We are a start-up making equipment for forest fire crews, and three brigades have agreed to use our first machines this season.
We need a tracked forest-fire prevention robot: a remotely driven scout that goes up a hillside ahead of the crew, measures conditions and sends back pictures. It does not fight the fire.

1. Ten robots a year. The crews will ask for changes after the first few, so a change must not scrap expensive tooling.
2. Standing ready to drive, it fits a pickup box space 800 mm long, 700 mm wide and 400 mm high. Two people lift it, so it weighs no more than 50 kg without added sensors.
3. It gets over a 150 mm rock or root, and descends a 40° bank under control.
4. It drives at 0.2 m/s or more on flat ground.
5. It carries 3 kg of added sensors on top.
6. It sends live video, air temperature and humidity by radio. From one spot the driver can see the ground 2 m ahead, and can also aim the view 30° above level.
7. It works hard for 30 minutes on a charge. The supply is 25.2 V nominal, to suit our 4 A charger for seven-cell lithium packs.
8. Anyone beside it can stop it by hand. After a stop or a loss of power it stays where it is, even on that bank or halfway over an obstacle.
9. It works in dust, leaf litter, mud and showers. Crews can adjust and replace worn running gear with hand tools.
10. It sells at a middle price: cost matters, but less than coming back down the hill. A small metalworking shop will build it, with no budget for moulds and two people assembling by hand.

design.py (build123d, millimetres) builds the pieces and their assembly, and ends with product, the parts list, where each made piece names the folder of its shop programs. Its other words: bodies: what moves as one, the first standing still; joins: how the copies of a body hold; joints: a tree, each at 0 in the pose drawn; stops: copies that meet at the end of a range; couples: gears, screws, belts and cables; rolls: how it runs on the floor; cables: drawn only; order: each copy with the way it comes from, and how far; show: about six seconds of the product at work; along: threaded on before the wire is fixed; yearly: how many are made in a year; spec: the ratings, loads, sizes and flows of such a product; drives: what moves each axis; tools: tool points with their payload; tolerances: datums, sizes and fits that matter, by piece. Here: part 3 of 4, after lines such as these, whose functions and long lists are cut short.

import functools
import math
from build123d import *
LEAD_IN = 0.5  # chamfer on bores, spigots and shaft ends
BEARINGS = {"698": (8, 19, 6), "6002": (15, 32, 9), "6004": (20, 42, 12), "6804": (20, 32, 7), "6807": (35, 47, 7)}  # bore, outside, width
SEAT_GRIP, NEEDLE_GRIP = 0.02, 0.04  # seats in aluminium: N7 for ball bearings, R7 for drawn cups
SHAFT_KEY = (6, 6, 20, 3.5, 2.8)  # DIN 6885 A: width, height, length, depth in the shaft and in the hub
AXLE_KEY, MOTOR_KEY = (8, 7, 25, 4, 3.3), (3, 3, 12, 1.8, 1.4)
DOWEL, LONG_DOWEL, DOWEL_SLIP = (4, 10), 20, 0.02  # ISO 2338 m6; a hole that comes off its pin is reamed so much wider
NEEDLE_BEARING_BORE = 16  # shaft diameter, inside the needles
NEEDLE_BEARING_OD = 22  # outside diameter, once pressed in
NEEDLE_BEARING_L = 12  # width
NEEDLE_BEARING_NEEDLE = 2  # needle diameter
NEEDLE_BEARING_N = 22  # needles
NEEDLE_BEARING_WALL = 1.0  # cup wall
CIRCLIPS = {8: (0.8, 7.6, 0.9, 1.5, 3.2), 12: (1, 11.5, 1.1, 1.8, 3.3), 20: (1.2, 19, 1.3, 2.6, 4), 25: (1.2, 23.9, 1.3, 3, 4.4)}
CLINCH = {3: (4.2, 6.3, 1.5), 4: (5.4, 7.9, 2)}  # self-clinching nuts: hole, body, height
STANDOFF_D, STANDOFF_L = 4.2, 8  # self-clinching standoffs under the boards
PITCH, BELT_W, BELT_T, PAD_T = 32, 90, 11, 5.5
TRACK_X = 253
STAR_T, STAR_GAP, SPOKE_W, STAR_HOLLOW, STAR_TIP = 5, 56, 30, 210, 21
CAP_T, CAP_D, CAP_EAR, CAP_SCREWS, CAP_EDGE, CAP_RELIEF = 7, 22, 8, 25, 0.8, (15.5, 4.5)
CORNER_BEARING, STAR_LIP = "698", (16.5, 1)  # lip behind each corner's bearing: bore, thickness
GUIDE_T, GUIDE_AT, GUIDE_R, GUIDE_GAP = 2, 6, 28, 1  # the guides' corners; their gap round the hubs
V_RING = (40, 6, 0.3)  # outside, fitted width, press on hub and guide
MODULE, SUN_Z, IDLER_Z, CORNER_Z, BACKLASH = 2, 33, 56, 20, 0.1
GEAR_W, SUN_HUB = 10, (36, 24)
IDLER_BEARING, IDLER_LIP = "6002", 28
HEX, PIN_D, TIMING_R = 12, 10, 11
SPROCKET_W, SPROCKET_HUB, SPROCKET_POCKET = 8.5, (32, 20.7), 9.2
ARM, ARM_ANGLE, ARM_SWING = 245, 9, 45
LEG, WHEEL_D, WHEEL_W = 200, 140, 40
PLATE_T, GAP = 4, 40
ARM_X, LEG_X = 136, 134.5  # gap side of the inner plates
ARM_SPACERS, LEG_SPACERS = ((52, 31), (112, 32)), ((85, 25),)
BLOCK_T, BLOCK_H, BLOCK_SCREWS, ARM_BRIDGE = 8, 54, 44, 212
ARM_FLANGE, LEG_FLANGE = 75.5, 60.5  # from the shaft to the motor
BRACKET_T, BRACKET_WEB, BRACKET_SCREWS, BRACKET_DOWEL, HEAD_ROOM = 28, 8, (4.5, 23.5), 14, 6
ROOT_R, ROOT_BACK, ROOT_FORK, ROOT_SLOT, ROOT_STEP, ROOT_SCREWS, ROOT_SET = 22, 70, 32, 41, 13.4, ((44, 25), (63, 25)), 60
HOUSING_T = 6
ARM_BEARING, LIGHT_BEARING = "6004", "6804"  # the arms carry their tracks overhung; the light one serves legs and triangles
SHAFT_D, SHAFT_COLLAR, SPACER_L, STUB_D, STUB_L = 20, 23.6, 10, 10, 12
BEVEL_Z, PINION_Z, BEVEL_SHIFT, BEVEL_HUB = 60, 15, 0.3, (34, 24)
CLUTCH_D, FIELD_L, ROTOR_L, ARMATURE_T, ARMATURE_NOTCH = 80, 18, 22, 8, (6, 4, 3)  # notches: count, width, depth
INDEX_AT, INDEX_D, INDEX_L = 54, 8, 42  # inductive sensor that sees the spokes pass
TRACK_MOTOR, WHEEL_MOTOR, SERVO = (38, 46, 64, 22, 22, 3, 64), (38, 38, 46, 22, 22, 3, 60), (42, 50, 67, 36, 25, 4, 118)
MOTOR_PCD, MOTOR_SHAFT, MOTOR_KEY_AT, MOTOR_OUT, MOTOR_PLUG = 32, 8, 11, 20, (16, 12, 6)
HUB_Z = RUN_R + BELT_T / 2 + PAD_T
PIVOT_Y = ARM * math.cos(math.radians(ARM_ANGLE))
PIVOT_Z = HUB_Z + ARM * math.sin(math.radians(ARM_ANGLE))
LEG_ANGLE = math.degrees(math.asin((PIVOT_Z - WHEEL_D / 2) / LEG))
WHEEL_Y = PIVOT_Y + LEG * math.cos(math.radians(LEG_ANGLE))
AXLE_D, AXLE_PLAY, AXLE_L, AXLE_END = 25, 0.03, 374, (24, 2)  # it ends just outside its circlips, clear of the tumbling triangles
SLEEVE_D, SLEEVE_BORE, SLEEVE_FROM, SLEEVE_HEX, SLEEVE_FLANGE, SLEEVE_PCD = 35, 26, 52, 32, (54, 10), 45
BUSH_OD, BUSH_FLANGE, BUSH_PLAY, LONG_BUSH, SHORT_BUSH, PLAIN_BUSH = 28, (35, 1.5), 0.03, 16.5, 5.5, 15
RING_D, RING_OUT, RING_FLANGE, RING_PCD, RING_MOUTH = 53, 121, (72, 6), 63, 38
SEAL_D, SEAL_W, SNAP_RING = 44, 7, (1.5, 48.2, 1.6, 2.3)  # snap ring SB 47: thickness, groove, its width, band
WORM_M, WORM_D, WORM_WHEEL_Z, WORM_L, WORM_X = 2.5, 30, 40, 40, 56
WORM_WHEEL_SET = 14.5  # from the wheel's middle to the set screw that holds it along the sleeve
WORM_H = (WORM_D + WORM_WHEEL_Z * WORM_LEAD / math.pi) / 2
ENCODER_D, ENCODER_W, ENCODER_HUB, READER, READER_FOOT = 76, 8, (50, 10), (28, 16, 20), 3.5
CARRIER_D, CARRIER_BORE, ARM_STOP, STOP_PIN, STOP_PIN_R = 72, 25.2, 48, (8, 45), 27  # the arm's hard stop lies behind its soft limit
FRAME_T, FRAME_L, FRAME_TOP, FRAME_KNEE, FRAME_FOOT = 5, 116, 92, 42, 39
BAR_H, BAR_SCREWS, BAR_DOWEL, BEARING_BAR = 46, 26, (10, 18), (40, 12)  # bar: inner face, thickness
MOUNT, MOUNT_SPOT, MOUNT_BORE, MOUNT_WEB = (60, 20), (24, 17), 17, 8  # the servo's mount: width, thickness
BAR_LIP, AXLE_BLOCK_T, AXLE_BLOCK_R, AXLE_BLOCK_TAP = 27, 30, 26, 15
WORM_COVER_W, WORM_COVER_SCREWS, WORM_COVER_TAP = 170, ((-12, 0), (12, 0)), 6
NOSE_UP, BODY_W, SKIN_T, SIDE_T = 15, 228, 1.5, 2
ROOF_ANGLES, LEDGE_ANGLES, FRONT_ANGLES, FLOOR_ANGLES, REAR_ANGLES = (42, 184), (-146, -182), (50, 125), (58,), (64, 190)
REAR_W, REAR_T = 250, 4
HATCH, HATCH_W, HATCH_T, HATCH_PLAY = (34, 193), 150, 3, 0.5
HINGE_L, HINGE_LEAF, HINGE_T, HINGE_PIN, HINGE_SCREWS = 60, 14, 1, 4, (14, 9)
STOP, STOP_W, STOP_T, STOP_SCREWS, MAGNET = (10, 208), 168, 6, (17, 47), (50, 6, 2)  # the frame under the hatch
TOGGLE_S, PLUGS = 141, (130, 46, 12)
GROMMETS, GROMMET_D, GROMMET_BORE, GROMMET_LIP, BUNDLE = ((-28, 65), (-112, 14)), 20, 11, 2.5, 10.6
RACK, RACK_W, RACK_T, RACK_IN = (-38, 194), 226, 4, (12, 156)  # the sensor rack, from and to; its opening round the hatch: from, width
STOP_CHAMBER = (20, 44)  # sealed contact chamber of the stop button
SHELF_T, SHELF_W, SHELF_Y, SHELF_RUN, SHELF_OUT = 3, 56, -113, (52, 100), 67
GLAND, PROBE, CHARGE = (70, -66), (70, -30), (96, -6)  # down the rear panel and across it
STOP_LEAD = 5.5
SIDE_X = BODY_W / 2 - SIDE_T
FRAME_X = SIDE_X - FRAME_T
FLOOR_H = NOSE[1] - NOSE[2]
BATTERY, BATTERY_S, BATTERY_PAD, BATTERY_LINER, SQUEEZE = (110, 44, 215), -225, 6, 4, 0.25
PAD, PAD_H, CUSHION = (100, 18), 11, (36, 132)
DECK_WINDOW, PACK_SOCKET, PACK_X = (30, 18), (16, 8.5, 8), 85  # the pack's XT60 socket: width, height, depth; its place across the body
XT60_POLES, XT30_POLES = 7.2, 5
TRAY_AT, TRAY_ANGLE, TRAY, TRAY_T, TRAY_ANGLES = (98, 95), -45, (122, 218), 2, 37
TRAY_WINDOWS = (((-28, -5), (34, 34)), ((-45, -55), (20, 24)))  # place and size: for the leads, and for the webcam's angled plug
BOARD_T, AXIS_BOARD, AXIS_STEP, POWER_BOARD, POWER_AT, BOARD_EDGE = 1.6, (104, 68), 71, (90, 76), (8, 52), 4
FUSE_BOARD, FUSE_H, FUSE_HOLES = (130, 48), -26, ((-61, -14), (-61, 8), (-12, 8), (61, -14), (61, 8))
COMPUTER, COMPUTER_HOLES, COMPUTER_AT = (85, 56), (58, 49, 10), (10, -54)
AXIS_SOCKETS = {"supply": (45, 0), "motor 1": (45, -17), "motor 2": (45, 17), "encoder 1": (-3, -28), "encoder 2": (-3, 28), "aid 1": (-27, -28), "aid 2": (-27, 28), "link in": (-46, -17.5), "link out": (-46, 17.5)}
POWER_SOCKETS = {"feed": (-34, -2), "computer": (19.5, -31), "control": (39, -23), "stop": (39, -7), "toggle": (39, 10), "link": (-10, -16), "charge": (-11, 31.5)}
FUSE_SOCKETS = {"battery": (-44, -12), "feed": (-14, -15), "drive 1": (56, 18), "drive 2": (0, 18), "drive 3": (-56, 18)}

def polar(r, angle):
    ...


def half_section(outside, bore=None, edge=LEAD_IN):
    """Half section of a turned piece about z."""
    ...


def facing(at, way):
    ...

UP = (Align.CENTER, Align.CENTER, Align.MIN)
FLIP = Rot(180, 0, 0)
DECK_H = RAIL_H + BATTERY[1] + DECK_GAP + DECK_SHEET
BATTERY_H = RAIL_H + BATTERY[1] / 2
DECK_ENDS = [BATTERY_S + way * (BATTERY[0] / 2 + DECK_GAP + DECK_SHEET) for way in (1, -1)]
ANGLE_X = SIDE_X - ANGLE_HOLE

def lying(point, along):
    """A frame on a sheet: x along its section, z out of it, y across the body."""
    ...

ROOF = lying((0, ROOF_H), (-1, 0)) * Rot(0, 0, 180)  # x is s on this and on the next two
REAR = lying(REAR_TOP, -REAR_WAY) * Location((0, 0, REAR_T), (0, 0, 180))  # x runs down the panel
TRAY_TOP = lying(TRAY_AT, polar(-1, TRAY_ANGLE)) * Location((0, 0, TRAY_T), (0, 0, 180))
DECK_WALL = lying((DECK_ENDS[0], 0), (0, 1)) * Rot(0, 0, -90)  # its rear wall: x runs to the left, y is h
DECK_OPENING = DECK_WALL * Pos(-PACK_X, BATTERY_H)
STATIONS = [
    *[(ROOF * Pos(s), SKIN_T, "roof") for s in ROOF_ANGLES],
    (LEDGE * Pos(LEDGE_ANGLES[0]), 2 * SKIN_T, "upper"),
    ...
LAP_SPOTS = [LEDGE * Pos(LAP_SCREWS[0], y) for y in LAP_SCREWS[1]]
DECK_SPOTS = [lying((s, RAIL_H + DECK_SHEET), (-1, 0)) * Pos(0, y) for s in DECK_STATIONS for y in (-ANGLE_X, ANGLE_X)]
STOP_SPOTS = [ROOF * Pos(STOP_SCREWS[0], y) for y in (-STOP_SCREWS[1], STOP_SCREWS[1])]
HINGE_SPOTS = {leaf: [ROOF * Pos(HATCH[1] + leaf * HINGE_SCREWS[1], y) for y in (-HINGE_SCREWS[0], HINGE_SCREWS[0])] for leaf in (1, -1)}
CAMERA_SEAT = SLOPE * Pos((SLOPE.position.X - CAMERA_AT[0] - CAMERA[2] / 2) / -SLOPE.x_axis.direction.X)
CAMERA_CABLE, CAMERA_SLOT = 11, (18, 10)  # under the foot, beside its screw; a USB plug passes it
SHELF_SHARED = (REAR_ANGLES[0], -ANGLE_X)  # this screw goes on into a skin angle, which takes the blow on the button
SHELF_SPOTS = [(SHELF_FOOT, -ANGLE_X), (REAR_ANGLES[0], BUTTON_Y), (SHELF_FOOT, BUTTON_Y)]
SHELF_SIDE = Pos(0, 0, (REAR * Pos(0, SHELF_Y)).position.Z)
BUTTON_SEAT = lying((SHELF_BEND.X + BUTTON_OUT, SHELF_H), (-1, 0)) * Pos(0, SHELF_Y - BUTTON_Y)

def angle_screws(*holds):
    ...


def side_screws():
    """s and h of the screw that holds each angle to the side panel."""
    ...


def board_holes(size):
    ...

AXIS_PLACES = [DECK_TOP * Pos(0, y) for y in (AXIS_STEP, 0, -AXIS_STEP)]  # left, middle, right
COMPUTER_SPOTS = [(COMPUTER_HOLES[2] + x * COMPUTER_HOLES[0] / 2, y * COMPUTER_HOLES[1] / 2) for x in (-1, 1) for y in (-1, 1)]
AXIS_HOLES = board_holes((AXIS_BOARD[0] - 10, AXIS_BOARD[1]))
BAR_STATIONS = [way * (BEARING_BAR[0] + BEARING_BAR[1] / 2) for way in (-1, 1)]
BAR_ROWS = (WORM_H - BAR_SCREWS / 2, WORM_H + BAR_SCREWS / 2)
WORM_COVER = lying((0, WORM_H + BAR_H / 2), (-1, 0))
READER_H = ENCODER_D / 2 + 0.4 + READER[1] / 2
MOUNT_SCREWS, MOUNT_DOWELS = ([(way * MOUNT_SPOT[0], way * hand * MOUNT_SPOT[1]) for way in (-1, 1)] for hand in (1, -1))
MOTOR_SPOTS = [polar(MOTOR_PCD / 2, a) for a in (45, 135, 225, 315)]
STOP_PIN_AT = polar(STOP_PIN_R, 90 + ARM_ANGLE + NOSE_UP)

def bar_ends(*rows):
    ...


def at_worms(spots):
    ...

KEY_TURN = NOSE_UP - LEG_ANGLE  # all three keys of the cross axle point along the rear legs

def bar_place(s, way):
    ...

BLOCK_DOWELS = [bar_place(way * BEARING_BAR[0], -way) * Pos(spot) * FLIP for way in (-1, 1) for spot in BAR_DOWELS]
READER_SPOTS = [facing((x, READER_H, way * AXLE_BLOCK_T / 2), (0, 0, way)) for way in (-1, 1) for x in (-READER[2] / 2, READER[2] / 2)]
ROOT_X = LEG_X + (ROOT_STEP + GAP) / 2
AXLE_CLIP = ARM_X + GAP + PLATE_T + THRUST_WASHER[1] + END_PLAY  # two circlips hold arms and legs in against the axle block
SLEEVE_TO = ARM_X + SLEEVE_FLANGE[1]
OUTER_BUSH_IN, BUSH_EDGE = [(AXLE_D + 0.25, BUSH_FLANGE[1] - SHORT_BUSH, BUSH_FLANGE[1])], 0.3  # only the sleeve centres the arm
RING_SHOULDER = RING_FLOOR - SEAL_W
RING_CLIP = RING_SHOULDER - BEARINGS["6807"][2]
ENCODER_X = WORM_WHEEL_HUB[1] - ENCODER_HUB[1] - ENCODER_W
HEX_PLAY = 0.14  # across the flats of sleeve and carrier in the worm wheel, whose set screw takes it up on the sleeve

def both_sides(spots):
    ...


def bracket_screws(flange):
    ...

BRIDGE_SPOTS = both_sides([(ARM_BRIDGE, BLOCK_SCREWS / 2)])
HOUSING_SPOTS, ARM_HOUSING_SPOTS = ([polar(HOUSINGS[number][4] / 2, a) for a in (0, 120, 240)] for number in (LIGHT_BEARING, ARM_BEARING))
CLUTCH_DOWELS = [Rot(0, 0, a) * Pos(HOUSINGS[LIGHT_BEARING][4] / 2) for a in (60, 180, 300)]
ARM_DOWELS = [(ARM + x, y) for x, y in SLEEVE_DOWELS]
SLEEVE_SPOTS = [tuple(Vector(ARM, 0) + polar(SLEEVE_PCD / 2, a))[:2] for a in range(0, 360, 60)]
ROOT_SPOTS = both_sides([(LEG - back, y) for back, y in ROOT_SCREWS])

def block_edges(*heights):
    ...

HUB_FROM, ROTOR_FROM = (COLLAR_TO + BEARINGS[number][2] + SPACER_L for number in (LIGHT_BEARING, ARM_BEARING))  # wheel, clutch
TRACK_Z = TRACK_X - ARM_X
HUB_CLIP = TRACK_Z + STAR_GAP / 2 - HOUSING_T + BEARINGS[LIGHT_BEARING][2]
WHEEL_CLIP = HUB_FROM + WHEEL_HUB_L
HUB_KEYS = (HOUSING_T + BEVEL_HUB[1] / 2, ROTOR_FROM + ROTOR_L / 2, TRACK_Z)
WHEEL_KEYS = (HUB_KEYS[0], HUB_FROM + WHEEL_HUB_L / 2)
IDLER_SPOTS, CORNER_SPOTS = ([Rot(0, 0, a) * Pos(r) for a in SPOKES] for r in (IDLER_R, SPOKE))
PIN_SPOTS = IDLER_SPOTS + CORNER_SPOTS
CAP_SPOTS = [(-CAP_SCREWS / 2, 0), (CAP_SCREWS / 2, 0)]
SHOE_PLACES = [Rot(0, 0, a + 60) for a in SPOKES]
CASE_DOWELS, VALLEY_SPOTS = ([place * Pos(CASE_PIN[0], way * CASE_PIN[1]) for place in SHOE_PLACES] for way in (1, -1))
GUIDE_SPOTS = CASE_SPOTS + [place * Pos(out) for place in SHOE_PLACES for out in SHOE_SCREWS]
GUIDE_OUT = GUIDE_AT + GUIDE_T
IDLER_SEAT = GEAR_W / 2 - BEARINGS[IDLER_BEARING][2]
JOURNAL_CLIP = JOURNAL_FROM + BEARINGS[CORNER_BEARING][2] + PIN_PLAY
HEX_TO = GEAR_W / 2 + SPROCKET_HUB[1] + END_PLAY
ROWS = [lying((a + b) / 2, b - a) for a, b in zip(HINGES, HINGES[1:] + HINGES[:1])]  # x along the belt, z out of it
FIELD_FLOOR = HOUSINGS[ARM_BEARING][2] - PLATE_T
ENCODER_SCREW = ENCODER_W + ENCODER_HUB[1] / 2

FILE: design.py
def make_brass_spacer():
    with BuildPart() as spacer:
        Cylinder(0.59 * 5.5, GAP, align=UP)
        chamfer(spacer.edges().filter_by(GeomType.CIRCLE), 0.08 * 5.5)
        with BuildSketch():
            RegularPolygon(5.5 / 2, 6, major_radius=False, rotation=30)
        extrude(amount=GAP, mode=Mode.INTERSECT)
        with Locations((0, 0, 0), (0, 0, GAP)):
            Hole(3 / 2, 8)
    return spacer.part


def make_clinch_nut(d):
    hole, body, high = CLINCH[d]
    with BuildPart() as nut:
        revolve(half_section([(hole, -0.9, 0), (body, 0, high)], [(d, -0.9, high)], 0), Axis.Z)
    return nut.part

def make_ring(outside, bore, length, edge=0):
    with BuildPart() as ring:
        revolve(half_section([(outside, 0, length)], [(bore, 0, length)] if bore else None, edge), Axis.Z)
    return ring.part


def make_bearing_ring(number, outer):
    bore, outside, width = BEARINGS[number]
    between = bore + 0.32 * (outside - bore)
    return make_ring(outside, between + 0.6, width, 0.3) if outer else make_ring(between, bore, width)


def make_needle_bearing_cup():
    with BuildPart() as cup:
        Cylinder(NEEDLE_BEARING_OD / 2, NEEDLE_BEARING_L)
        fillet(cup.edges().filter_by(GeomType.CIRCLE), 0.8 * NEEDLE_BEARING_WALL)  # drawn and rolled over
        Cylinder(NEEDLE_BEARING_OD / 2 - NEEDLE_BEARING_WALL, NEEDLE_BEARING_L - 2 * NEEDLE_BEARING_WALL, mode=Mode.SUBTRACT)
        Cylinder(NEEDLE_BEARING_BORE / 2 + 0.2 * NEEDLE_BEARING_NEEDLE, NEEDLE_BEARING_L, mode=Mode.SUBTRACT)  # the lips keep the cage in
    return Pos(0, 0, NEEDLE_BEARING_L / 2) * cup.part


def make_needle_bearing_needles():
    middle, room = (NEEDLE_BEARING_BORE + NEEDLE_BEARING_NEEDLE) / 2, NEEDLE_BEARING_L - 2 * NEEDLE_BEARING_WALL
    with BuildPart() as needles:
        Cylinder(middle + 0.25 * NEEDLE_BEARING_NEEDLE, room - 0.2)  # the cage
        Cylinder(middle - 0.2 * NEEDLE_BEARING_NEEDLE, room, mode=Mode.SUBTRACT)
        with PolarLocations(middle, NEEDLE_BEARING_N):
            Cylinder(NEEDLE_BEARING_NEEDLE / 2 - 0.01, room - 0.4 * NEEDLE_BEARING_NEEDLE - 0.6)
    return Pos(0, 0, NEEDLE_BEARING_L / 2) * needles.part


def make_lip_seal():
    with BuildPart() as seal:
        revolve(half_section([(SEAL_D + SEAT_GRIP, 0, SEAL_W)], [(SEAL_D - 3, 0, 5), (SLEEVE_D, 5, SEAL_W)], 0.3), Axis.Z)
    return seal.part


def make_v_ring():
    """VA-32, stretched on a sprocket's hub; its lip wipes the guide at z = 0."""
    (outside, width, press), hub = V_RING, SPROCKET_HUB[0] / 2
    with BuildPart() as ring:
        with BuildSketch(Plane.XZ):
            Polygon((hub - press, 1.3), (outside / 2, -press), (outside / 2, 0.6), (hub + 1.2, 2.2), (outside / 2, 2.2), (hub + 2, width), (hub - press, width), align=None)
        revolve(axis=Axis.Z)
    return ring.part


def make_snap_ring():
    thick, groove, _, band_ = SNAP_RING
    with BuildPart() as ring:
        with BuildSketch():
            Circle(groove / 2)
            Circle(groove / 2 - band_, mode=Mode.SUBTRACT)
            Rectangle(3 * band_, groove, align=(Align.CENTER, Align.MAX), mode=Mode.SUBTRACT)
        extrude(amount=thick)
    return ring.part


def make_long_bush():
    """The flange's underside is z = 0."""
    (flange, thick), length = BUSH_FLANGE, LONG_BUSH
    with BuildPart() as bush:
        revolve(half_section([(BUSH_OD, thick - length, 0), (flange, 0, thick)], [(AXLE_D + BUSH_PLAY, thick - length, thick)], BUSH_EDGE), Axis.Z)
    return bush.part


def make_key(size):
    with BuildPart() as key:
        with BuildSketch():
            SlotOverall(size[2], size[0])
        extrude(amount=size[1])
        chamfer(key.faces().sort_by(Axis.Z)[0].edges() + key.faces().sort_by(Axis.Z)[-1].edges(), 0.3)
    return key.part


def make_circlip(d):
    thick, groove, _, band_, lug = CIRCLIPS[d]
    with BuildPart() as ring:
        with BuildSketch():
            with Locations((0, 0.2 * band_)):
                Circle(groove / 2 + 0.8 * band_)
            with Locations((0, -0.3 * groove)):
                Rectangle(3 * lug, groove, align=(Align.CENTER, Align.MAX))
            Circle(groove / 2 + lug, mode=Mode.INTERSECT)
            Circle(groove / 2, mode=Mode.SUBTRACT)
            Rectangle(0.8 * lug, groove, align=(Align.CENTER, Align.MAX), mode=Mode.SUBTRACT)
        extrude(amount=thick)
    return ring.part


# ================================================================ where every copy sits, and in which order it goes in
# Every screw in a metal thread goes in with medium-strength thread locker, but for those with lock nuts; pins go in with retaining compound, and all gears are greased.
# The lap of the two skins, the hatch stop and the webcam's foot are bedded on a film of butyl sealant
# Both faces of each gear band, and the shoulders that bear on the guides, get a bead of flange sealant; all ball bearings have rubber seals (2RS)
PLACES, BODIES, JOINS, JOINTS, COUPLES, DRIVES, STOPS = {}, {"frame": []}, [], [], [], [], []
SIDES = {"left": -1, "right": 1}
TURNED = Rot(0, 0, 180)


def across(side, y, z, angle):
    """A frame on an axis across the robot: z points outward on that side, and x rises by the angle toward the rear."""
    return Location(Plane((0, y, z), x_dir=(0, *polar(1, angle)), z_dir=(side, 0, 0)))


BODY = across(1, PIVOT_Y, PIVOT_Z, -NOSE_UP)
FLANK = {side: BODY * Rot(0, 90 - 90 * side, 0) for side in (-1, 1)}
PIVOT = {side: across(side, PIVOT_Y, PIVOT_Z, ARM_ANGLE) for side in (-1, 1)}
ARM_AT = {side: across(side, 0, HUB_Z, ARM_ANGLE) * Pos(0, 0, ARM_X) for side in (-1, 1)}
LEG_AT = {side: across(side, WHEEL_Y, WHEEL_D / 2, 180 - LEG_ANGLE) * Pos(0, 0, LEG_X) for side in (-1, 1)}
STAR_AT = {side: across(side, 0, HUB_Z, 90) * Pos(0, 0, TRACK_X) for side in (-1, 1)}
FORWARD, REARWARD, UPWARD, DOWNWARD = (BODY * facing((0, 0, 0), way) for way in ((-1, 0, 0), (1, 0, 0), (0, 1, 0), (0, -1, 0)))


def point(place):
    return [round(v, 4) for v in place.position]


def heading(place):
    return [round(v, 7) + 0.0 for v in place.z_axis.direction]


def fit(piece, body, *places):
    """Enters copies of a piece on a body, and gives their names."""
    copies = PLACES.setdefault(piece, [])
    names = [f"{piece}-{len(copies) + k + 1}" for k in range(len(places))]
    copies += places
    BODIES.setdefault(body, []).extend(names)
    return names


def put(copies, side=None, travel=30):
    """A step of the order: the copies come in against the z axis of the frame side."""
    return [{"put": copies, "from": heading(side), "travel": travel} if side else {"put": copies}]


def drop(piece, body, *places, travel=30):
    """Enters copies that come in against their own z axis, as screws do."""
    ways = {}
    for name, place in zip(fit(piece, body, *places), places):
        ways.setdefault(tuple(heading(place)), []).append(name)
    return [{"put": names, "from": list(way), "travel": travel} for way, names in ways.items()]


def aside(name, steps_, side, travel):
    return [{"group": name, "steps": steps_}, *put([f"@{name}"], side, travel)]


def join(kind, copies, hosts):
    JOINS.extend([copy, hosts[k % len(hosts)], kind] for k, copy in enumerate(copies))
    return copies


def hinge(name, on, moves, place, **more):
    JOINTS.append({"name": name, "type": "hinge", "on": on, "moves": moves, "at": point(place), "axis": [1, 0, 0], **more})


def bearing(number, place, inner_body, outer_body):
    return fit(f"Bearing {number} inner ring", inner_body, place) + fit(f"Bearing {number} outer ring", outer_body, place)


def housing(number, place, shaft_body, body, side, name, piece="Bearing housing"):
    """A housing with its bearing pressed in, laid into its plate from the flange's side."""
    ring = fit("Arm housing" if number == ARM_BEARING else piece, body, place)
    rings = bearing(number, place * Pos(0, 0, -HOUSING_T), shaft_body, body)
    join("press", rings[1:], ring)
    return aside(name, put(ring) + put(rings, place * FLIP), side, 30)


def dowels(piece, body, hosts, *places):
    """Pins that are pressed in against their own z axis."""
    built = drop(piece, body, *places, travel=25)
    for step in built:
        join("press", step["put"], hosts)
    return built


def key(size, body, shaft, d, z, along=0):
    """along: how far it comes along the shaft, where it lies inside a bore."""
    place = shaft * Location(Plane((d / 2 - size[3], 0, z), x_dir=(0, 0, 1), z_dir=(1, 0, 0)))
    built = drop("Axle key" if size == AXLE_KEY else "Shaft key", body, place, travel=15)
    path = [[round(v * length, 4) for v in heading(way)] for way, length in ((place, size[3] + 1), (shaft, along))]
    return [{"put": built[0]["put"], "path": path}] if along else built


def set_screw(d, body, place, angle, seat, z):
    """Its tip bears on the seat, at that radius."""
    length = {4: 6, 6: 8}[d]
    return drop(f"Set screw M{d}x{length}", body, place * facing((*polar(seat + length, angle), z), (*polar(1, angle), 0)), travel=15)


def flange_screws(piece, body, place, thick):
    return drop(piece, body, *[place * Pos(*spot, thick) for spot in MOTOR_SPOTS])


# ---------------------------------------------------------------- inner frame, worm drives and side panels
def worm_place(side, s=0):
    """A tooth of the wheel stands a little off the worm's middle, and the worm is turned to take it."""
    off = (90 - ARM_ANGLE - NOSE_UP) % (360 / WORM_WHEEL_Z)
    return BODY * Location(Plane((s, WORM_H, side * WORM_X), x_dir=(0, -1, 0), z_dir=(1, 0, 0))) * Rot(0, 0, -off * WORM_WHEEL_Z)


BARS = {way: BODY * bar_place(way * sum(BEARING_BAR), -way) for way in (1, -1)}
SERVO_S = -sum(BEARING_BAR) - MOUNT[1]


def bearing_bar(way):
    place, thick = BARS[way], BEARING_BAR[1]
    bar = fit("Bearing bar", "frame", place)
    built = put(bar) + dowels("Dowel pin", "frame", bar, *[place * end * Pos(0, 0, FRAME_T - DOWEL[1]) for end in bar_ends(0)])
    if way < 0:
        built += dowels("Long dowel", "frame", bar, *[place * Pos(*spot, thick) * FLIP for spot in at_worms(MOUNT_DOWELS)])
    for name, side in SIDES.items():
        rings = bearing("6002", place * Pos(side * WORM_X, 0, thick - BEARINGS["6002"][2]), f"{name} worm", "frame")
        join("press", rings[1:], bar)
        built += put(rings, place)
    return aside("rear bar" if way > 0 else "front bar", built, place * FLIP, 60)


def wheel_unit(name, side, worm):
    """Worm wheel and encoder ring on their carrier, slid along the axle up to the block."""
    body, hub = f"{name} arm", hub_place(side)
    wheel = fit("Worm wheel", body, hub * Pos(0, 0, WORM_X))
    carrier = fit("Wheel carrier", body, hub)
    STOPS.extend({"joint": body, "at": way * ARM_STOP, "between": [*carrier, "Stop pin-1"]} for way in (-1, 1))
    built = put(carrier) + drop("Encoder ring", body, hub * Pos(0, 0, ENCODER_X), travel=40)
    built += set_screw(4, body, hub, 90, SLEEVE_D / 2, ENCODER_X + ENCODER_SCREW) + put(wheel, hub)
    COUPLES.append({"follows": f"{name} worm", "drive": body, "ratio": WORM_WHEEL_Z, "between": worm + wheel})
    return drop("Thrust washer", "frame", hub * Pos(0, 0, AXLE_BLOCK_T / 2), travel=AXLE_L / 2) + aside(f"{name} worm wheel", built, hub, AXLE_L / 2)


def servo(name, side):
    flange = BODY * bar_place(SERVO_S, 1) * Pos(side * WORM_X)
    unit = fit("Servo", "frame", flange * TURNED) + fit("Servo shaft", f"{name} worm", worm_place(side, SERVO_S))
    built = put(fit("Servo mount", "frame", flange)) + put(unit, FORWARD, 40) + flange_screws("Cap screw M4x14", "frame", flange, MOUNT_WEB)
    hinge(f"{name} arm", "frame", f"{name} arm", PIVOT[side] * Pos(0, 0, SIDE_X), range=[-ARM_SWING, ARM_SWING])
    hinge(f"{name} worm", "frame", f"{name} worm", worm_place(side), axis=heading(REARWARD))
    DRIVES.append({"joint": f"{name} arm", "by": unit, "rated": 43, "peak": 65, "speed": 16, "brake": True})  # 2.7 N m x 40 x 0.4
    return aside(f"{name} servo", built, FORWARD, 40) + drop("Cap screw M4x30", "frame", *[flange * Pos(spot) * FLIP for spot in MOUNT_SCREWS], travel=40)


def side_panel(name, side):
    """The panel with its rail, angles and grommets; the right one also brings the board tray."""
    flank = FLANK[side]
    panel = fit("Side panel", "frame", BODY * Pos(0, 0, SIDE_X if side > 0 else -BODY_W / 2))
    rail = BODY * Location(Plane((0, FLOOR_H + SKIN_T, side * SIDE_X), x_dir=(0, 0, -1) if side > 0 else (0, 1, 0), z_dir=(1, 0, 0)))
    built = put(panel) + put(fit("Floor rail", "frame", rail), flank * FLIP)
    outer = lambda s, h: flank * Pos(side * s, h, BODY_W / 2)
    for (frame, depth, holds), spot in zip(STATIONS, side_screws()):
        way = side * round(frame.y_axis.direction.Z)
        if holds != "rail":
            built += put(fit("Skin angle", "frame", BODY * frame * Location(Plane((0, way * SIDE_X, -depth), x_dir=(0, -way, 0), z_dir=(way, 0, 0)))), flank * FLIP)
        built += drop("Brass screw M3x6" if holds == "tray" else "Pan screw M3x6", "frame", outer(*spot))
    built += put(join("snap", fit("Grommet", "frame", *[outer(*spot) for spot in GROMMETS]), panel), flank, 10)
    screws = drop("Button screw M4x12", "frame", *[outer(*polar(RING_PCD / 2, a)) for a in (45, 135, 225, 315)])
    if side > 0:
        built += board_tray()
    return aside(f"{name} panel", built, flank, 260) + screws


STANDOFF_TOP = STANDOFF_L - TRAY_T
POWER_PLACE = BODY * TRAY_TOP * Pos(*POWER_AT, STANDOFF_TOP)
FUSE_PLACE = BODY * DECK_WALL * Pos(0, FUSE_H, STANDOFF_TOP)
COMPUTER_PLACE = BODY * TRAY_TOP * Pos(*COMPUTER_AT, STANDOFF_TOP)
AXIS_BOARDS = [BODY * place * Pos(0, 0, STANDOFF_TOP) for place in AXIS_PLACES]


def mount_board(piece, place, holes, d, sheet):
    posts = fit(f"Standoff M{d}x8", "frame", *[place * Pos(*spot, -STANDOFF_L) for spot in holes])
    built = put(join("press", posts, sheet), place * FLIP, 15) + drop(piece, "frame", place)
    return built + drop(f"Pan screw M{d}x6", "frame", *[place * Pos(*spot, BOARD_T) for spot in holes])


def edging(piece, place):
    return [{"put": fit(piece, "frame", place), "in_place": "wound"}]


def tray_screws(side):
    return drop("Pan screw M3x6", "frame", *[BODY * spot for spot in angle_screws("tray") if spot.position.Z * side > 0], travel=15)


def board_tray():
    tray = fit("Board tray", "frame", BODY * TRAY_TOP)
    built = put(tray) + edging("Tray edging", BODY * TRAY_TOP * Pos(TRAY_WINDOWS[0][0]))
    built += mount_board("Power board", POWER_PLACE, board_holes(POWER_BOARD), 3, tray) + mount_board("Computer", COMPUTER_PLACE, COMPUTER_SPOTS, 2.5, tray)
    return aside("tray", built, FLANK[-1], 60) + tray_screws(1)


def frame_plate(name, side):
    flank = FLANK[side]
    ring, plate = fit("Pivot ring", "frame", flank), fit("Frame plate", "frame", flank * Pos(0, 0, FRAME_X))
    seal = fit("Lip seal", "frame", flank * Pos(0, 0, RING_SHOULDER))
    rings = bearing("6807", flank * Pos(0, 0, RING_CLIP), f"{name} arm", "frame")
    join("press", seal + rings[1:], ring)
    built = put(ring) + put(seal, flank * FLIP) + put(rings, flank * FLIP) + drop("Snap ring", "frame", flank * Pos(0, 0, RING_CLIP) * FLIP) + put(plate, flank)
    screws = drop("Countersunk screw M5x16", "frame", *[flank * Pos(s, h, SIDE_X) for s in BAR_STATIONS for h in BAR_ROWS])
    return aside(f"{name} frame plate", built, flank, 220) + screws


def inner_frame():
    """The worms come down into their wheels between the two bars, which are then dowelled to the block."""
    block = fit("Axle block", "frame", BODY)
    built = put(block) + put(join("press", fit("Stop pin", "frame", BODY * Pos(*STOP_PIN_AT, -STOP_PIN[1] / 2)), block), FLANK[1], 50)
    built += drop("Encoder reader", "frame", *[flank * Pos(0, READER_H, AXLE_BLOCK_T / 2) for flank in FLANK.values()])
    built += drop("Pan screw M3x8", "frame", *[BODY * spot * Pos(0, 0, READER_FOOT) for spot in READER_SPOTS])
    built += aside("axle", put(fit("Cross axle", "frame", AXLE_PLACE)) + key(AXLE_KEY, "frame", AXLE_PLACE, AXLE_D, 0), FLANK[1], AXLE_L)
    worms = {name: fit("Worm", f"{name} worm", worm_place(side)) for name, side in SIDES.items()}
    for name, side in SIDES.items():
        built += wheel_unit(name, side, worms[name])
    built += aside("worms", bearing_bar(1) + put(worms["left"] + worms["right"], FORWARD, 100) + bearing_bar(-1), UPWARD, 60)
    built += dowels("Long dowel", "frame", block, *[BODY * spot * Pos(0, 0, BEARING_BAR[1] - LONG_DOWEL) for spot in BLOCK_DOWELS])
    built += drop("Cap screw M6x25", "frame", *[bar * Pos(0, y) * FLIP for bar in BARS.values() for y in (-BAR_SCREWS / 2, BAR_SCREWS / 2)], travel=40)
    for name, side in SIDES.items():
        built += servo(name, side) + frame_plate(name, side)
    built += drop("Worm cover", "frame", BODY * WORM_COVER) + drop("Pan screw M3x6", "frame", *[BODY * WORM_COVER * Pos(*spot, SKIN_T) for spot in WORM_COVER_SCREWS])
    return built + side_panel("right", 1) + side_panel("left", -1) + tray_screws(-1)


AXLE_PLACE = BODY * Rot(0, 0, KEY_TURN)


def hub_place(side):
    """The set screw of the encoder ring points down, and the carrier's slot lies on top."""
    return PIVOT[side] * Rot(0, 0, 90 + 90 * side)


# ---------------------------------------------------------------- arms and rear legs
def crosswise(frame, x):
    """A frame across a limb's gap; z points to its shaft."""
    return frame * Location(Plane((x, 0, GAP / 2), x_dir=(0, 0, 1), z_dir=(-1, 0, 0)))


def upper(frame):
    """The sign of y on a limb's upper side, where the motor's socket stands."""
    return 1 if frame.y_axis.direction.Z > 0 else -1


def plate_screws(piece, body, frame, spots, outer):
    return drop(piece, body, *[frame * Pos(*spot, GAP + PLATE_T) if outer else frame * Pos(*spot, -PLATE_T) * FLIP for spot in spots])


def bevel_drive(name, side, kind, body, frame, number, reach, spacers, keys, rating, turn=0):
    """What arm and leg have in common on their inner plate: bearing, shaft, bevel pair, motor and spacers."""
    shaft_body, pinion_body, joint = f"{name} {kind.lower()} shaft", f"{name} {kind.lower()} pinion", f"{name} {kind.lower()}"
    spots = ARM_HOUSING_SPOTS if number == ARM_BEARING else HOUSING_SPOTS
    built = housing(number, frame * FLIP, shaft_body, body, frame, f"{joint} inner housing") + plate_screws("Button screw M4x10", body, frame, spots, False)
    keyed, spin = frame * Rot(0, 0, turn), Rot(0, 0, -turn * BEVEL_Z / PINION_Z)
    gear = fit(f"{kind} bevel gear", shaft_body, keyed * Pos(0, 0, GAP / 2))
    shaft = put(fit(f"{kind} shaft", shaft_body, keyed)) + key(SHAFT_KEY, shaft_body, keyed, SHAFT_D, keys[0]) + put(gear, frame * FLIP, 40)
    built += aside(shaft_body, shaft, frame, 40)
    flange = crosswise(frame, reach)
    apex = flange * Pos(0, 0, reach) * spin
    unit = fit(f"{kind} motor", body, flange * Rot(0, 0, 90 - 90 * upper(frame))) + fit(f"{kind} motor shaft", pinion_body, flange * spin)
    pinion = fit(f"{kind} bevel pinion", pinion_body, apex)
    bracket = fit("Motor bracket", body, flange)
    drive = put(bracket) + dowels("Dowel pin", body, bracket, *[flange * edge * Pos(0, 0, PLATE_T - DOWEL[1]) for edge in block_edges(BRACKET_DOWEL)])
    for seat in [flange * Pos(0, 0, BRACKET_T - LEAD_IN - k * NEEDLE_BEARING_L) for k in (2, 1)]:
        drive += put(join("press", fit("Needle bearing cup", body, seat), bracket) + fit("Needle bearing needles", pinion_body, seat), flange)
    drive += put(unit, flange * FLIP, 40) + flange_screws("Cap screw M3x12", body, flange, BRACKET_WEB)
    drive += put(pinion, flange, 40) + drop("Cap screw M3x12", pinion_body, flange * Pos(0, 0, MOTOR_OUT + BRACKET_WEB), travel=40)
    built += aside(f"{joint} motor", drive, frame, 60) + plate_screws("Button screw M4x10", body, frame, bracket_screws(reach), False)
    built += drop("Brass spacer", body, *[frame * Pos(spot) for spot in both_sides(spacers)], travel=60) + plate_screws("Pan screw M3x8", body, frame, both_sides(spacers), False)
    hinge(joint, body, shaft_body, frame * Pos(0, 0, GAP / 2))
    hinge(pinion_body, body, pinion_body, flange, axis=heading(flange * FLIP))
    COUPLES.append({"follows": pinion_body, "drive": joint, "ratio": side * BEVEL_Z / PINION_Z, "between": pinion + gear})
    DRIVES.append({"joint": joint, "by": unit, **rating, "brake": True})
    return built


def open_arm(name, side):
    """The arm on its inner plate; its sleeve slides over the cross axle, through the bearing and into the worm wheel."""
    body, frame, pivot = f"{name} arm", ARM_AT[side], PIVOT[side]
    sleeve = fit("Pivot sleeve", body, pivot)
    built = put(sleeve)
    built += put(join("press", fit("Plain bush", body, pivot * Pos(0, 0, SLEEVE_FROM)), sleeve), pivot * FLIP)
    built += put(join("press", fit("Long bush", body, pivot * Pos(0, 0, SLEEVE_TO)), sleeve), pivot)
    built += put(fit("Arm inner plate", body, frame * Pos(0, 0, -PLATE_T)), frame * FLIP, 120) + plate_screws("Button screw M4x12", body, frame, SLEEVE_SPOTS, False)
    built += put(join("press", fit("Dowel pin", body, *[frame * Pos(*spot, -PLATE_T) for spot in ARM_DOWELS]), sleeve), frame * FLIP, 15)
    built += bevel_drive(name, side, "Track", body, frame, ARM_BEARING, ARM_FLANGE, ARM_SPACERS, HUB_KEYS, {"rated": 25, "peak": 40, "speed": 180}, side * (90 - ARM_ANGLE))  # 6.5 N m x 4 x 0.96 at 120 rpm
    built += put(fit("Cross block", body, crosswise(frame, ARM_BRIDGE)), frame, 60) + plate_screws("Button screw M4x10", body, frame, BRIDGE_SPOTS, False)
    return aside(body, built, frame, 260) + set_screw(6, body, hub_place(side), 90, (SLEEVE_HEX - HEX_PLAY) / 2, WORM_X + WORM_WHEEL_SET)


def rear_leg(name, side):
    frame, shaft_body = LEG_AT[side], f"{name} wheel shaft"
    root = frame * Pos(LEG)
    built = put(fit("Leg plate", "frame", frame * Pos(0, 0, -PLATE_T)))
    built += put(fit("Leg root", "frame", root), frame, 60) + plate_screws("Button screw M4x10", "frame", frame, ROOT_SPOTS, False)
    built += bevel_drive(name, side, "Wheel", "frame", frame, LIGHT_BEARING, LEG_FLANGE, LEG_SPACERS, WHEEL_KEYS, {"rated": 6, "peak": 10, "speed": 200})  # 1.6 N m x 4 x 0.96 at 135 rpm
    built += put(fit("Leg band", "frame", frame * Pos(0, 0, GAP / 2)), frame, 60)
    cover = put(fit("Leg plate", "frame", frame * Pos(0, 0, GAP))) + housing(LIGHT_BEARING, frame * Pos(0, 0, GAP), shaft_body, "frame", frame * FLIP, f"{name} wheel outer housing")
    built += aside(f"{name} leg cover", cover + plate_screws("Button screw M4x10", "frame", frame, HOUSING_SPOTS, True), frame, 80)
    built += plate_screws("Button screw M4x10", "frame", frame, ROOT_SPOTS + bracket_screws(LEG_FLANGE), True) + plate_screws("Pan screw M3x8", "frame", frame, both_sides(LEG_SPACERS), True)
    built += drop("Shaft spacer", shaft_body, frame * Pos(0, 0, HUB_FROM - SPACER_L), travel=70) + key(SHAFT_KEY, shaft_body, frame, SHAFT_D, WHEEL_KEYS[1])
    built += put(fit("Wheel centre", shaft_body, frame * Pos(0, 0, HUB_FROM)) + fit("Wheel tyre", shaft_body, frame * Pos(0, 0, HUB_FROM)), frame, 60)
    built += drop("Circlip 20", shaft_body, frame * Pos(0, 0, WHEEL_CLIP))
    return key(AXLE_KEY, "frame", AXLE_PLACE, AXLE_D, side * ROOT_X) + aside(f"{name} leg", built, frame, 200) + set_screw(6, "frame", root, upper(frame) * ROOT_SET, (AXLE_D - AXLE_PLAY) / 2, ROOT_X - LEG_X)


def close_arm(name, side):
    body, frame = f"{name} arm", ARM_AT[side]
    outer = frame * Pos(0, 0, GAP)
    plate = fit("Arm outer plate", body, outer)
    bush = outer * Pos(ARM) * FLIP
    cover = put(plate) + put(join("press", fit("Short bush", body, bush), plate), bush) + housing(ARM_BEARING, outer, f"{name} track shaft", body, frame * FLIP, f"{name} track outer housing")
    cover += drop("Clutch field", body, outer * Pos(0, 0, PLATE_T)) + drop("Cap screw M4x14", body, *[outer * Pos(*spot, PLATE_T + FIELD_FLOOR) for spot in ARM_HOUSING_SPOTS])
    cover += drop("Index sensor", body, outer * Pos(INDEX_AT), travel=60)
    built = put(fit("Arm band", body, frame * Pos(0, 0, GAP / 2)), frame, 60) + aside(f"{name} arm cover", cover, frame, 160)
    built += plate_screws("Button screw M4x10", body, frame, bracket_screws(ARM_FLANGE) + BRIDGE_SPOTS, True) + plate_screws("Pan screw M3x8", body, frame, both_sides(ARM_SPACERS), True)
    return built + drop("Thrust washer", "frame", outer * Pos(ARM, 0, PLATE_T), travel=120) + drop("Circlip 25", "frame", FLANK[side] * Pos(0, 0, AXLE_CLIP), travel=120)


# ---------------------------------------------------------------- triangles
def corner_shafts(name, face, spokes):
    """Place and body of the corner shafts at one star plate; face is the plate's inner face, z pointing out of the triangle."""
    return [(face * spot, f"{name} corner {k}") for spot, k in zip(CORNER_SPOTS, spokes)]


def corner_bearings(body, shafts):
    return [step for place, shaft in shafts for step in put(bearing(CORNER_BEARING, place * Pos(0, 0, STAR_LIP[1]), shaft, body), place)]


def post_screws(body, face):
    return drop("Flange screw M6x12", body, *[face * spot * Pos(0, 0, STAR_T) for spot in IDLER_SPOTS])


def clips_and_caps(body, face, shafts):
    built = [step for place, shaft in shafts for step in drop("Circlip 8", shaft, place * Pos(0, 0, JOURNAL_CLIP - STAR_GAP / 2))]
    built += drop("Bearing cap", body, *[face * spot * Pos(0, 0, STAR_T) for spot in PIN_SPOTS])
    return built + drop("Pan screw M3x12", body, *[face * spot * Pos(*ear, STAR_T + CAP_T) for spot in PIN_SPOTS for ear in CAP_SPOTS])


def hub_gasket(body, middle, guide):
    """Stuck to the guide on the side to which the frame middle points."""
    return put(join("glue", fit("Hub gasket", body, middle * Pos(0, 0, GUIDE_OUT)), guide), middle)


def sealed_sprocket(body, middle):
    """The sprocket on the side to which the frame middle points, and the steps that put its V-ring on."""
    sprocket = fit("Sprocket", body, middle * Pos(0, 0, GEAR_W / 2))
    return sprocket, put(sprocket) + put(join("press", fit("V-ring", body, middle * Pos(0, 0, GUIDE_OUT)), sprocket), middle * FLIP, 15)

def triangle(name, side):
    """The inner half is built on the bench with its gears; the sun goes in on the robot, while the three timing dowels point outward."""
    body, shaft, star = f"{name} triangle", f"{name} track shaft", STAR_AT[side]
    arm = star * Pos(0, 0, -TRACK_Z)
    inner, outer = star * Pos(0, 0, -STAR_GAP / 2) * FLIP, star * Pos(0, 0, STAR_GAP / 2)
    inside, outside = corner_shafts(name, inner, (1, 3, 2)), corner_shafts(name, outer, (1, 2, 3))
    spacer = lambda place: drop("Shaft spacer", shaft, place, travel=150)
    rotor, armature = fit("Clutch rotor", shaft, arm * Pos(0, 0, ROTOR_FROM)), fit("Clutch armature", body, inner * Pos(0, 0, STAR_T))
    sun, plate, guide = fit("Sun gear", shaft, star), fit("Star plate", body, inner), fit("Belt guide", body, star * Pos(0, 0, -GUIDE_OUT))
    # The clutch is closed by its springs, so without current the motor's brake holds the triangle; its coil frees the triangle to run on the belt
    hinge(body, shaft, body, star, holds_by=rotor + armature, after={f"{name} arm": -ARM_SWING / 2})
    first, gears, last, sprockets, meshes = [], [], [], [], []
    for k in (1, 2, 3):
        idler, corner, at, tip = f"{name} idler {k}", f"{name} corner {k}", star * IDLER_SPOTS[k - 1], star * CORNER_SPOTS[k - 1]
        small, large = fit("Corner gear", corner, tip), fit("Idler gear", idler, at * Rot(0, 0, 180 / IDLER_Z))
        rings = bearing(IDLER_BEARING, at * Pos(0, 0, IDLER_SEAT), body, idler)
        join("press", rings[1:], large)
        (near, near_steps), (far, far_steps) = sealed_sprocket(corner, tip * FLIP), sealed_sprocket(corner, tip)
        first += aside(corner, put(fit("Corner shaft", corner, tip)) + drop("Circlip 12", corner, tip * FLIP * Pos(0, 0, HEX_TO)), star, 70)
        first += aside(f"{corner} inner sprocket", near_steps, star, 70) + drop("Idler shaft", body, at)
        gears += aside(f"{corner} gear", put(small) + dowels("Long dowel", corner, small, tip * Pos(TIMING_R, 0, -LONG_DOWEL / 2)), star, 70)
        gears += aside(idler, put(large) + put(rings, star), star, 70)
        last += drop("Idler sleeve", body, at, travel=40) + aside(f"{corner} outer sprocket", far_steps, star, 40) + drop("Circlip 12", corner, tip * Pos(0, 0, HEX_TO))
        sprockets.append(near + far)
        hinge(idler, body, idler, at)
        hinge(corner, body, corner, tip)
        meshes.append({"follows": idler, "drive": body, "ratio": SUN_Z / IDLER_Z, "between": large + sun})
        meshes.append({"follows": corner, "drive": idler, "ratio": -IDLER_Z / CORNER_Z, "between": small + large})
    nuts = join("press", fit("Clinch nut M4", body, *[star * spot * FLIP * Pos(0, 0, GUIDE_OUT) for spot in GUIDE_SPOTS]), guide)
    floor = put(guide) + put(nuts, inner, 15) + hub_gasket(body, star * FLIP, guide)
    pinned = put(armature) + dowels("Dowel pin", body, armature, *[inner * spot * Pos(0, 0, DOWEL[1]) * FLIP for spot in CLUTCH_DOWELS])
    carrier = put(plate) + housing(LIGHT_BEARING, inner, shaft, body, star, f"{body} inner housing", "Hub housing")
    carrier += corner_bearings(body, inside) + first + post_screws(body, inner) + aside(f"{body} armature", pinned, inner, 30)
    carrier += drop("Cap screw M4x14", body, *[inner * Pos(*spot, STAR_T + 3) for spot in HOUSING_SPOTS]) + aside(f"{body} guide", floor, star, 70) + gears + clips_and_caps(body, inner, inside)
    built = spacer(arm * Pos(0, 0, ROTOR_FROM - SPACER_L)) + key(SHAFT_KEY, shaft, arm, SHAFT_D, HUB_KEYS[1], 120) + put(rotor, star, 150) + spacer(arm * Pos(0, 0, ROTOR_FROM + ROTOR_L))
    built += aside(f"{name} carrier", carrier, star, 120) + spacer(star * Pos(0, 0, -SUN_HUB[1] / 2 - SPACER_L))
    built += key(SHAFT_KEY, shaft, star, SHAFT_D, 0, 70) + put(sun, star, 80) + spacer(star * Pos(0, 0, SUN_HUB[1] / 2))
    wall, lid = fit("Gear band", body, star), fit("Belt guide", body, star * Pos(0, 0, GUIDE_AT))
    built += aside(f"{body} band", put(wall) + dowels("Long dowel", body, wall, *[star * spot * Pos(0, 0, -LONG_DOWEL / 2) for spot in CASE_DOWELS]), star, 50)
    built += drop("Belt shoe", body, *[star * place for place in SHOE_PLACES], travel=60) + aside(f"{body} lid", put(lid) + hub_gasket(body, star, lid), star, 60)
    built += drop("Button screw M4x20", body, *[star * spot * Pos(0, 0, GUIDE_OUT) for spot in GUIDE_SPOTS]) + last
    cover = put(fit("Star plate", body, outer)) + housing(LIGHT_BEARING, outer, shaft, body, star * FLIP, f"{body} outer housing", "Hub housing")
    cover += drop("Countersunk screw M4x10", body, *[outer * Pos(*spot, STAR_T) for spot in HOUSING_SPOTS])
    built += aside(f"{body} cover", cover, star, 40) + corner_bearings(body, outside) + post_screws(body, outer) + clips_and_caps(body, outer, outside)
    built += drop("Circlip 20", shaft, arm * Pos(0, 0, HUB_CLIP))
    belt = fit("Belt", body, star) + fit("Belt pad", body, *[star * row * Pos(0, 0, BELT_T / 2) for row in ROWS])
    for k in (2, 3):
        COUPLES.extend({"follows": f"{name} corner {k}", "drive": f"{name} corner 1", "ratio": 1, "between": list(pair), "belt": belt[0]} for pair in zip(sprockets[k - 1], sprockets[0]))
    COUPLES.extend(meshes)
    return built + [{"put": belt, "in_place": "wound"}]


# ---------------------------------------------------------------- skins, with what they carry
def skin_screws(length, *holds):
    return drop(f"Pan screw M3x{length}", "frame", *[BODY * spot for spot in angle_screws(*holds)])


BATTERY_PLACE = BODY * Pos(BATTERY_S, BATTERY_H)


def battery_deck():
    """Battery, fuse board and axis boards sit on the floor rails, so the nose skin comes off them with every plug left in."""
    deck, battery = fit("Battery deck", "frame", BODY), fit("Battery", "frame", BATTERY_PLACE)
    built = put(deck) + edging("Deck edging", BODY * DECK_OPENING) + mount_board("Fuse board", FUSE_PLACE, FUSE_HOLES, 3, deck)
    for place in AXIS_BOARDS:
        built += mount_board("Axis board", place, AXIS_HOLES, 3, deck)
    pack = put(battery) + put(join("glue", fit("Battery liner", "frame", BATTERY_PLACE * lying((0, BATTERY[1] / 2), (-1, 0))), battery), UPWARD)
    for way in (-1, 1):
        face = BATTERY_PLACE * lying((way * BATTERY[0] / 2, 0), (0, way))
        pack += put(join("glue", fit("Battery cushion", "frame", face), battery), face)
    for flank in FLANK.values():
        pad = BATTERY_PLACE * BODY.inverse() * flank * Pos(0, PAD_H, BATTERY[2] / 2)
        pack += put(join("glue", fit("Battery pad", "frame", pad), battery), flank)
    return aside("deck", built + aside("battery", pack, DOWNWARD, 60), FORWARD, 240) + drop("Pan screw M3x5", "frame", *[BODY * spot for spot in DECK_SPOTS], travel=190)


def cable_ties():
    """One behind each grommet takes a pull on the bundle off the boards' plugs."""
    places = [flank * Pos(side * s, h, SIDE_X - GROMMET_LIP) for side, flank in FLANK.items() for s, h in GROMMETS]
    return [{"put": fit("Cable tie", "frame", *places), "in_place": "tied"}]


def nose():
    skin = fit("Nose skin", "frame", BODY)
    nuts = join("press", fit("Clinch nut M3", "frame", *[BODY * spot * Pos(0, 0, -2 * SKIN_T) * FLIP for spot in LAP_SPOTS]), skin)
    return aside("nose", put(skin) + put(nuts, DOWNWARD, 15), FORWARD, 560) + skin_screws(6, "nose", "rail")


TOGGLE_PLACE = BODY * ROOF * Pos(TOGGLE_S, 0, -HATCH_T)
TOGGLE_THROW, HATCH_OPENS = 12, 158  # there the heads of the hinge's screws meet


def roof():
    top, pin = BODY * ROOF, BODY * ROOF * Pos(HATCH[1], 0, HINGE_PIN / 2)
    stop, hatch = fit("Hatch stop", "frame", top * Pos(0, 0, -SKIN_T)), fit("Hatch", "hatch", top)
    magnets = join("glue", fit("Magnet", "frame", top * Pos(MAGNET[0], 0, -HATCH_T - MAGNET[2])), stop) + join("glue", fit("Magnet", "hatch", top * Pos(MAGNET[0], 0, -HATCH_T)), hatch)
    bolts = lambda length, body, spots, over, under: drop(f"Pan screw M3x{length}", body, *[BODY * spot * Pos(0, 0, over) for spot in spots]) + drop("Lock nut M3", body, *[BODY * spot * Pos(0, 0, -under) * FLIP for spot in spots])
    built = put(fit("Upper skin", "frame", BODY)) + aside("hatch stop", put(stop) + put(magnets[:1], top), DOWNWARD, 30) + bolts(12, "frame", STOP_SPOTS, 0, SKIN_T + STOP_T)
    lever = TOGGLE_PLACE * Pos(0, 0, HATCH_T + 2)
    lid = put(hatch) + put(magnets[1:], DOWNWARD) + drop("Hole plug", "hatch", *[top * Pos(PLUGS[0], y) for y in (-PLUGS[1], PLUGS[1])])
    toggle = fit("Toggle switch", "hatch", TOGGLE_PLACE) + fit("Toggle lever", "toggle", lever)
    lid += put(toggle, DOWNWARD, 50) + drop("Toggle nut", "hatch", top * Pos(TOGGLE_S), travel=50)
    moving, fixed = bolts(8, "hatch", HINGE_SPOTS[-1], HINGE_T, HATCH_T), bolts(14, "frame", HINGE_SPOTS[1], HINGE_T, SKIN_T + STOP_T)
    lid += put(fit("Hinge roof leaf", "frame", pin) + fit("Hinge hatch leaf", "hatch", pin), top) + moving
    built += aside("hatch", lid, top, 60) + fixed
    STOPS.append({"joint": "hatch", "at": HATCH_OPENS, "between": [moving[0]["put"][0], fixed[0]["put"][0]]})
    webcam = [copy for piece in ("case", "face", "lens", "foot") for copy in fit(f"Webcam {piece}", "frame", BODY)]
    built += put(webcam, BODY * CAMERA_SEAT) + drop("Button screw M4x6", "frame", BODY * CAMERA_SEAT * Pos(0, 0, -SKIN_T) * FLIP)
    hinge("hatch", "frame", "hatch", pin, axis=[-1, 0, 0], range=[0, HATCH_OPENS], holds_by=magnets)
    hinge("toggle", "hatch", "toggle", lever, axis=[-1, 0, 0], range=[-TOGGLE_THROW, TOGGLE_THROW], holds_by=toggle)
    rack = drop("Sensor rack", "frame", top) + drop("Pan screw M3x10", "frame", *[BODY * spot * Pos(0, 0, RACK_T) for spot in angle_screws("roof")])
    return aside("roof", built, UPWARD, 80) + skin_screws(6, "upper") + drop("Pan screw M3x6", "frame", *[BODY * spot for spot in LAP_SPOTS]) + rack


STOP_PLACE = BODY * SHELF_SIDE * BUTTON_SEAT
GLAND_PLACE, PROBE_PLACE, CHARGE_PLACE = (BODY * REAR * Pos(spot) for spot in (GLAND, PROBE, CHARGE))


def rear_panel():
    button = fit("Stop button", "frame", STOP_PLACE) + fit("Stop button head", "stop button", STOP_PLACE)
    spots = [BODY * REAR * Pos(spot) for spot in SHELF_SPOTS]
    built = put(fit("Rear panel", "frame", BODY * REAR)) + put(fit("Stop shelf", "frame", BODY * SHELF_SIDE), BODY * REAR)
    built += drop("Pan screw M3x12", "frame", *[spot * Pos(0, 0, SHELF_T) for spot in spots]) + drop("Lock nut M3", "frame", *[spot * Pos(0, 0, -REAR_T) * FLIP for spot in spots])
    built += put(button, STOP_PLACE, 50) + drop("Stop nut", "frame", STOP_PLACE * Pos(0, 0, -SHELF_T) * FLIP, travel=50)
    built += drop("Cable gland", "frame", GLAND_PLACE) + drop("Gland nut", "frame", GLAND_PLACE * Pos(0, 0, -REAR_T) * FLIP)
    built += drop("Air probe", "frame", PROBE_PLACE) + drop("Charge socket", "frame", CHARGE_PLACE)
    built += drop("Panel nut", "frame", *[place * Pos(0, 0, -REAR_T) * FLIP for place in (PROBE_PLACE, CHARGE_PLACE)])
    JOINTS.append({"name": "stop button", "type": "slide", "on": "frame", "moves": "stop button", "at": point(STOP_PLACE), "axis": heading(STOP_PLACE * FLIP), "range": [0, 5], "holds_by": button})
    others = [BODY * REAR * Pos(x, y) for x in REAR_ANGLES for y in (-ANGLE_X, ANGLE_X) if (x, y) != SHELF_SHARED]
    return aside("rear panel", built, BODY * REAR, 70) + drop("Pan screw M3x8", "frame", *others) + drop("Pan screw M3x12", "frame", BODY * REAR * Pos(*SHELF_SHARED, SHELF_T))


ORDER = inner_frame()
for stage in (open_arm, rear_leg, close_arm):
    for label, hand in SIDES.items():
        ORDER += stage(label, hand)
ORDER += set_screw(6, "frame", BODY, -90, (AXLE_D - AXLE_PLAY) / 2, 0) + battery_deck() + cable_ties() + nose() + roof() + rear_panel()
for label, hand in SIDES.items():
    ORDER += triangle(label, hand)


# ================================================================ cables
CABLES = []
BEND = 3.3  # bend radius, in cable diameters


def cable(d, *runs):
    """Each run is a body and the corners of the cable's way on it; between two runs the cable hangs free."""
    through = []
    for body, corners in runs:
        ways = [(b - a).normalized() for a, b in zip(corners, corners[1:])]
        points = [(corners[0], ways[0])]
        for corner, before, after in zip(corners[1:], ways, ways[1:]):
            back = BEND * d * math.tan(math.radians(before.get_angle(after) / 2))
            points += [(corner - before * back, before), (corner + after * back, after)]
        for at, way in [*points, (corners[-1], ways[-1])]:
            through.append([body, [round(v, 2) for v in at], [round(v, 4) for v in way]])
    CABLES.append({"d": d, "finish": "black rubber", "through": through})


def on(frame, *points):
    return [(frame * Pos(p)).position for p in points]


def plugged(board, spot, rise):
    """From a board's socket straight up."""
    return on(board, (*spot, BOARD_T), (*spot, BOARD_T + rise))


def axis_plug(board, socket, h):
    return plugged(AXIS_BOARDS[board], AXIS_SOCKETS[socket], h - DECK_H - STANDOFF_TOP - BOARD_T)


def power_plug(socket, rise):
    return plugged(POWER_PLACE, POWER_SOCKETS[socket], rise)


def fuse_plug(socket, s, pole=0):
    """Out to s; pole: how far the core lies to the right of the socket's middle."""
    x, y = FUSE_SOCKETS[socket]
    return plugged(FUSE_PLACE, (x - pole, y), s - DECK_ENDS[0] - STANDOFF_TOP - BOARD_T)


def through_window(x, y, rise, h):
    """Down through the tray's window, to the height h above the cross axle."""
    top = TRAY_TOP * Pos(x, y, STANDOFF_TOP + BOARD_T + rise)
    drop_ = top.position.Y - h
    return on(BODY, top.position, (top.position.X - drop_, h, -y))


def header(x, rise):
    return on(COMPUTER_PLACE, (x, -24.5, BOARD_T + 8.5), (x, -24.5, BOARD_T + 8.5 + rise))


def body_cables():
    inside = lambda d, *parts: cable(d, ("frame", [corner for part in parts for corner in part]))
    wall = BATTERY_S + BATTERY[0] / 2
    for way in (-1, 1):  # two single cores of 4 mm2 from the pack, and two of 1.5 mm2 to each axis board
        pole = way * XT60_POLES / 2
        inside(5, on(BODY, (wall, BATTERY_H, PACK_X + pole), (pole - 119, BATTERY_H, PACK_X + pole)), fuse_plug("battery", pole - 119, -pole)[::-1])
        for board in range(3):
            pole = way * XT30_POLES / 2
            near, far = fuse_plug(f"drive {board + 1}", -125, pole), [corner + Vector(pole, 0, 0) for corner in axis_plug(board, "supply", 38)]
            inside(3.2, near, on(BODY, (-125, 38, near[0].X)), far[::-1])
    inside(6.5, power_plug("feed", 36), through_window(-26, 3, 36, 104), on(BODY, (-114, 104, -3)), fuse_plug("feed", -114)[::-1])
    inside(3.5, on(CHARGE_PLACE, (0, 0, -14), (0, 0, -50)), power_plug("charge", 28)[::-1])
    inside(3, power_plug("computer", 30), header(26, 21.5)[::-1])
    inside(3, power_plug("control", 20), header(19, 15)[::-1])
    inside(3, on(PROBE_PLACE, (0, 0, -14), (0, 0, -30)), header(12, 24)[::-1])
    inside(STOP_LEAD, power_plug("stop", 24), on(GLAND_PLACE, (0, 0, -30), (0, 0, 40)), on(STOP_PLACE, (0, -44, -38), (0, -STOP_CHAMBER[0] / 2, -38)))
    # the webcam's plug meets a short extension lead, whose angled plug at the computer points down through the tray
    inside(3.5, on(COMPUTER_PLACE, (-43.5, -1, 9), (-55.5, -1, 9), (-55.5, -1, -24)), on(BODY, (10, 112, 30)), on(BODY * CAMERA_SEAT, (0, CAMERA_CABLE, -22), (0, CAMERA_CABLE, 0)))
    inside(5.4, power_plug("link", 30), through_window(-22, -12, 30, 104), on(BODY, (-228, 102, 22), (-262, 56, 50)), axis_plug(2, "link in", 30)[::-1])
    for board in (2, 1):
        inside(5.4, axis_plug(board, "link out", 30), axis_plug(board - 1, "link in", 30)[::-1])
    top = WORM_H + SERVO[0] / 2 + MOTOR_PLUG[2] / 2
    for side, channel in ((1, 1), (-1, 2)):
        s, x = SERVO_S - SERVO[6], side * (WORM_X - MOTOR_PLUG[0] / 2)
        inside(4, axis_plug(1, f"motor {channel}", 50), on(BODY, (s + 3, top, side * 26), (s + 3, top, x)))
        inside(3.5, axis_plug(1, f"encoder {channel}", 45), on(BODY, (s - 12, top, side * 28), (s - 3, top, side * 40), (s - 3, top, x)))
        reader = on(BODY, (-READER[0] / 2, READER_H, side * 21), (-26, READER_H, side * 21), (-38, 34, side * 21), (-60, 34, side * 21), (-95, 39, side * 44), (-215, 39, side * 44))
        inside(3, reader, axis_plug(1, f"aid {channel}", 39)[::-1])
    # the toggle's lead hangs along the hinge, so that opening the hatch twists it rather than pulls it
    cable(5.5, ("frame", power_plug("toggle", 18) + on(BODY, (160, 100, -58), (174, 120, -40))), ("hatch", on(TOGGLE_PLACE, (34, -46, -24), (24, -52, -24), (0, -52, -24), (0, -3.15, -24))))
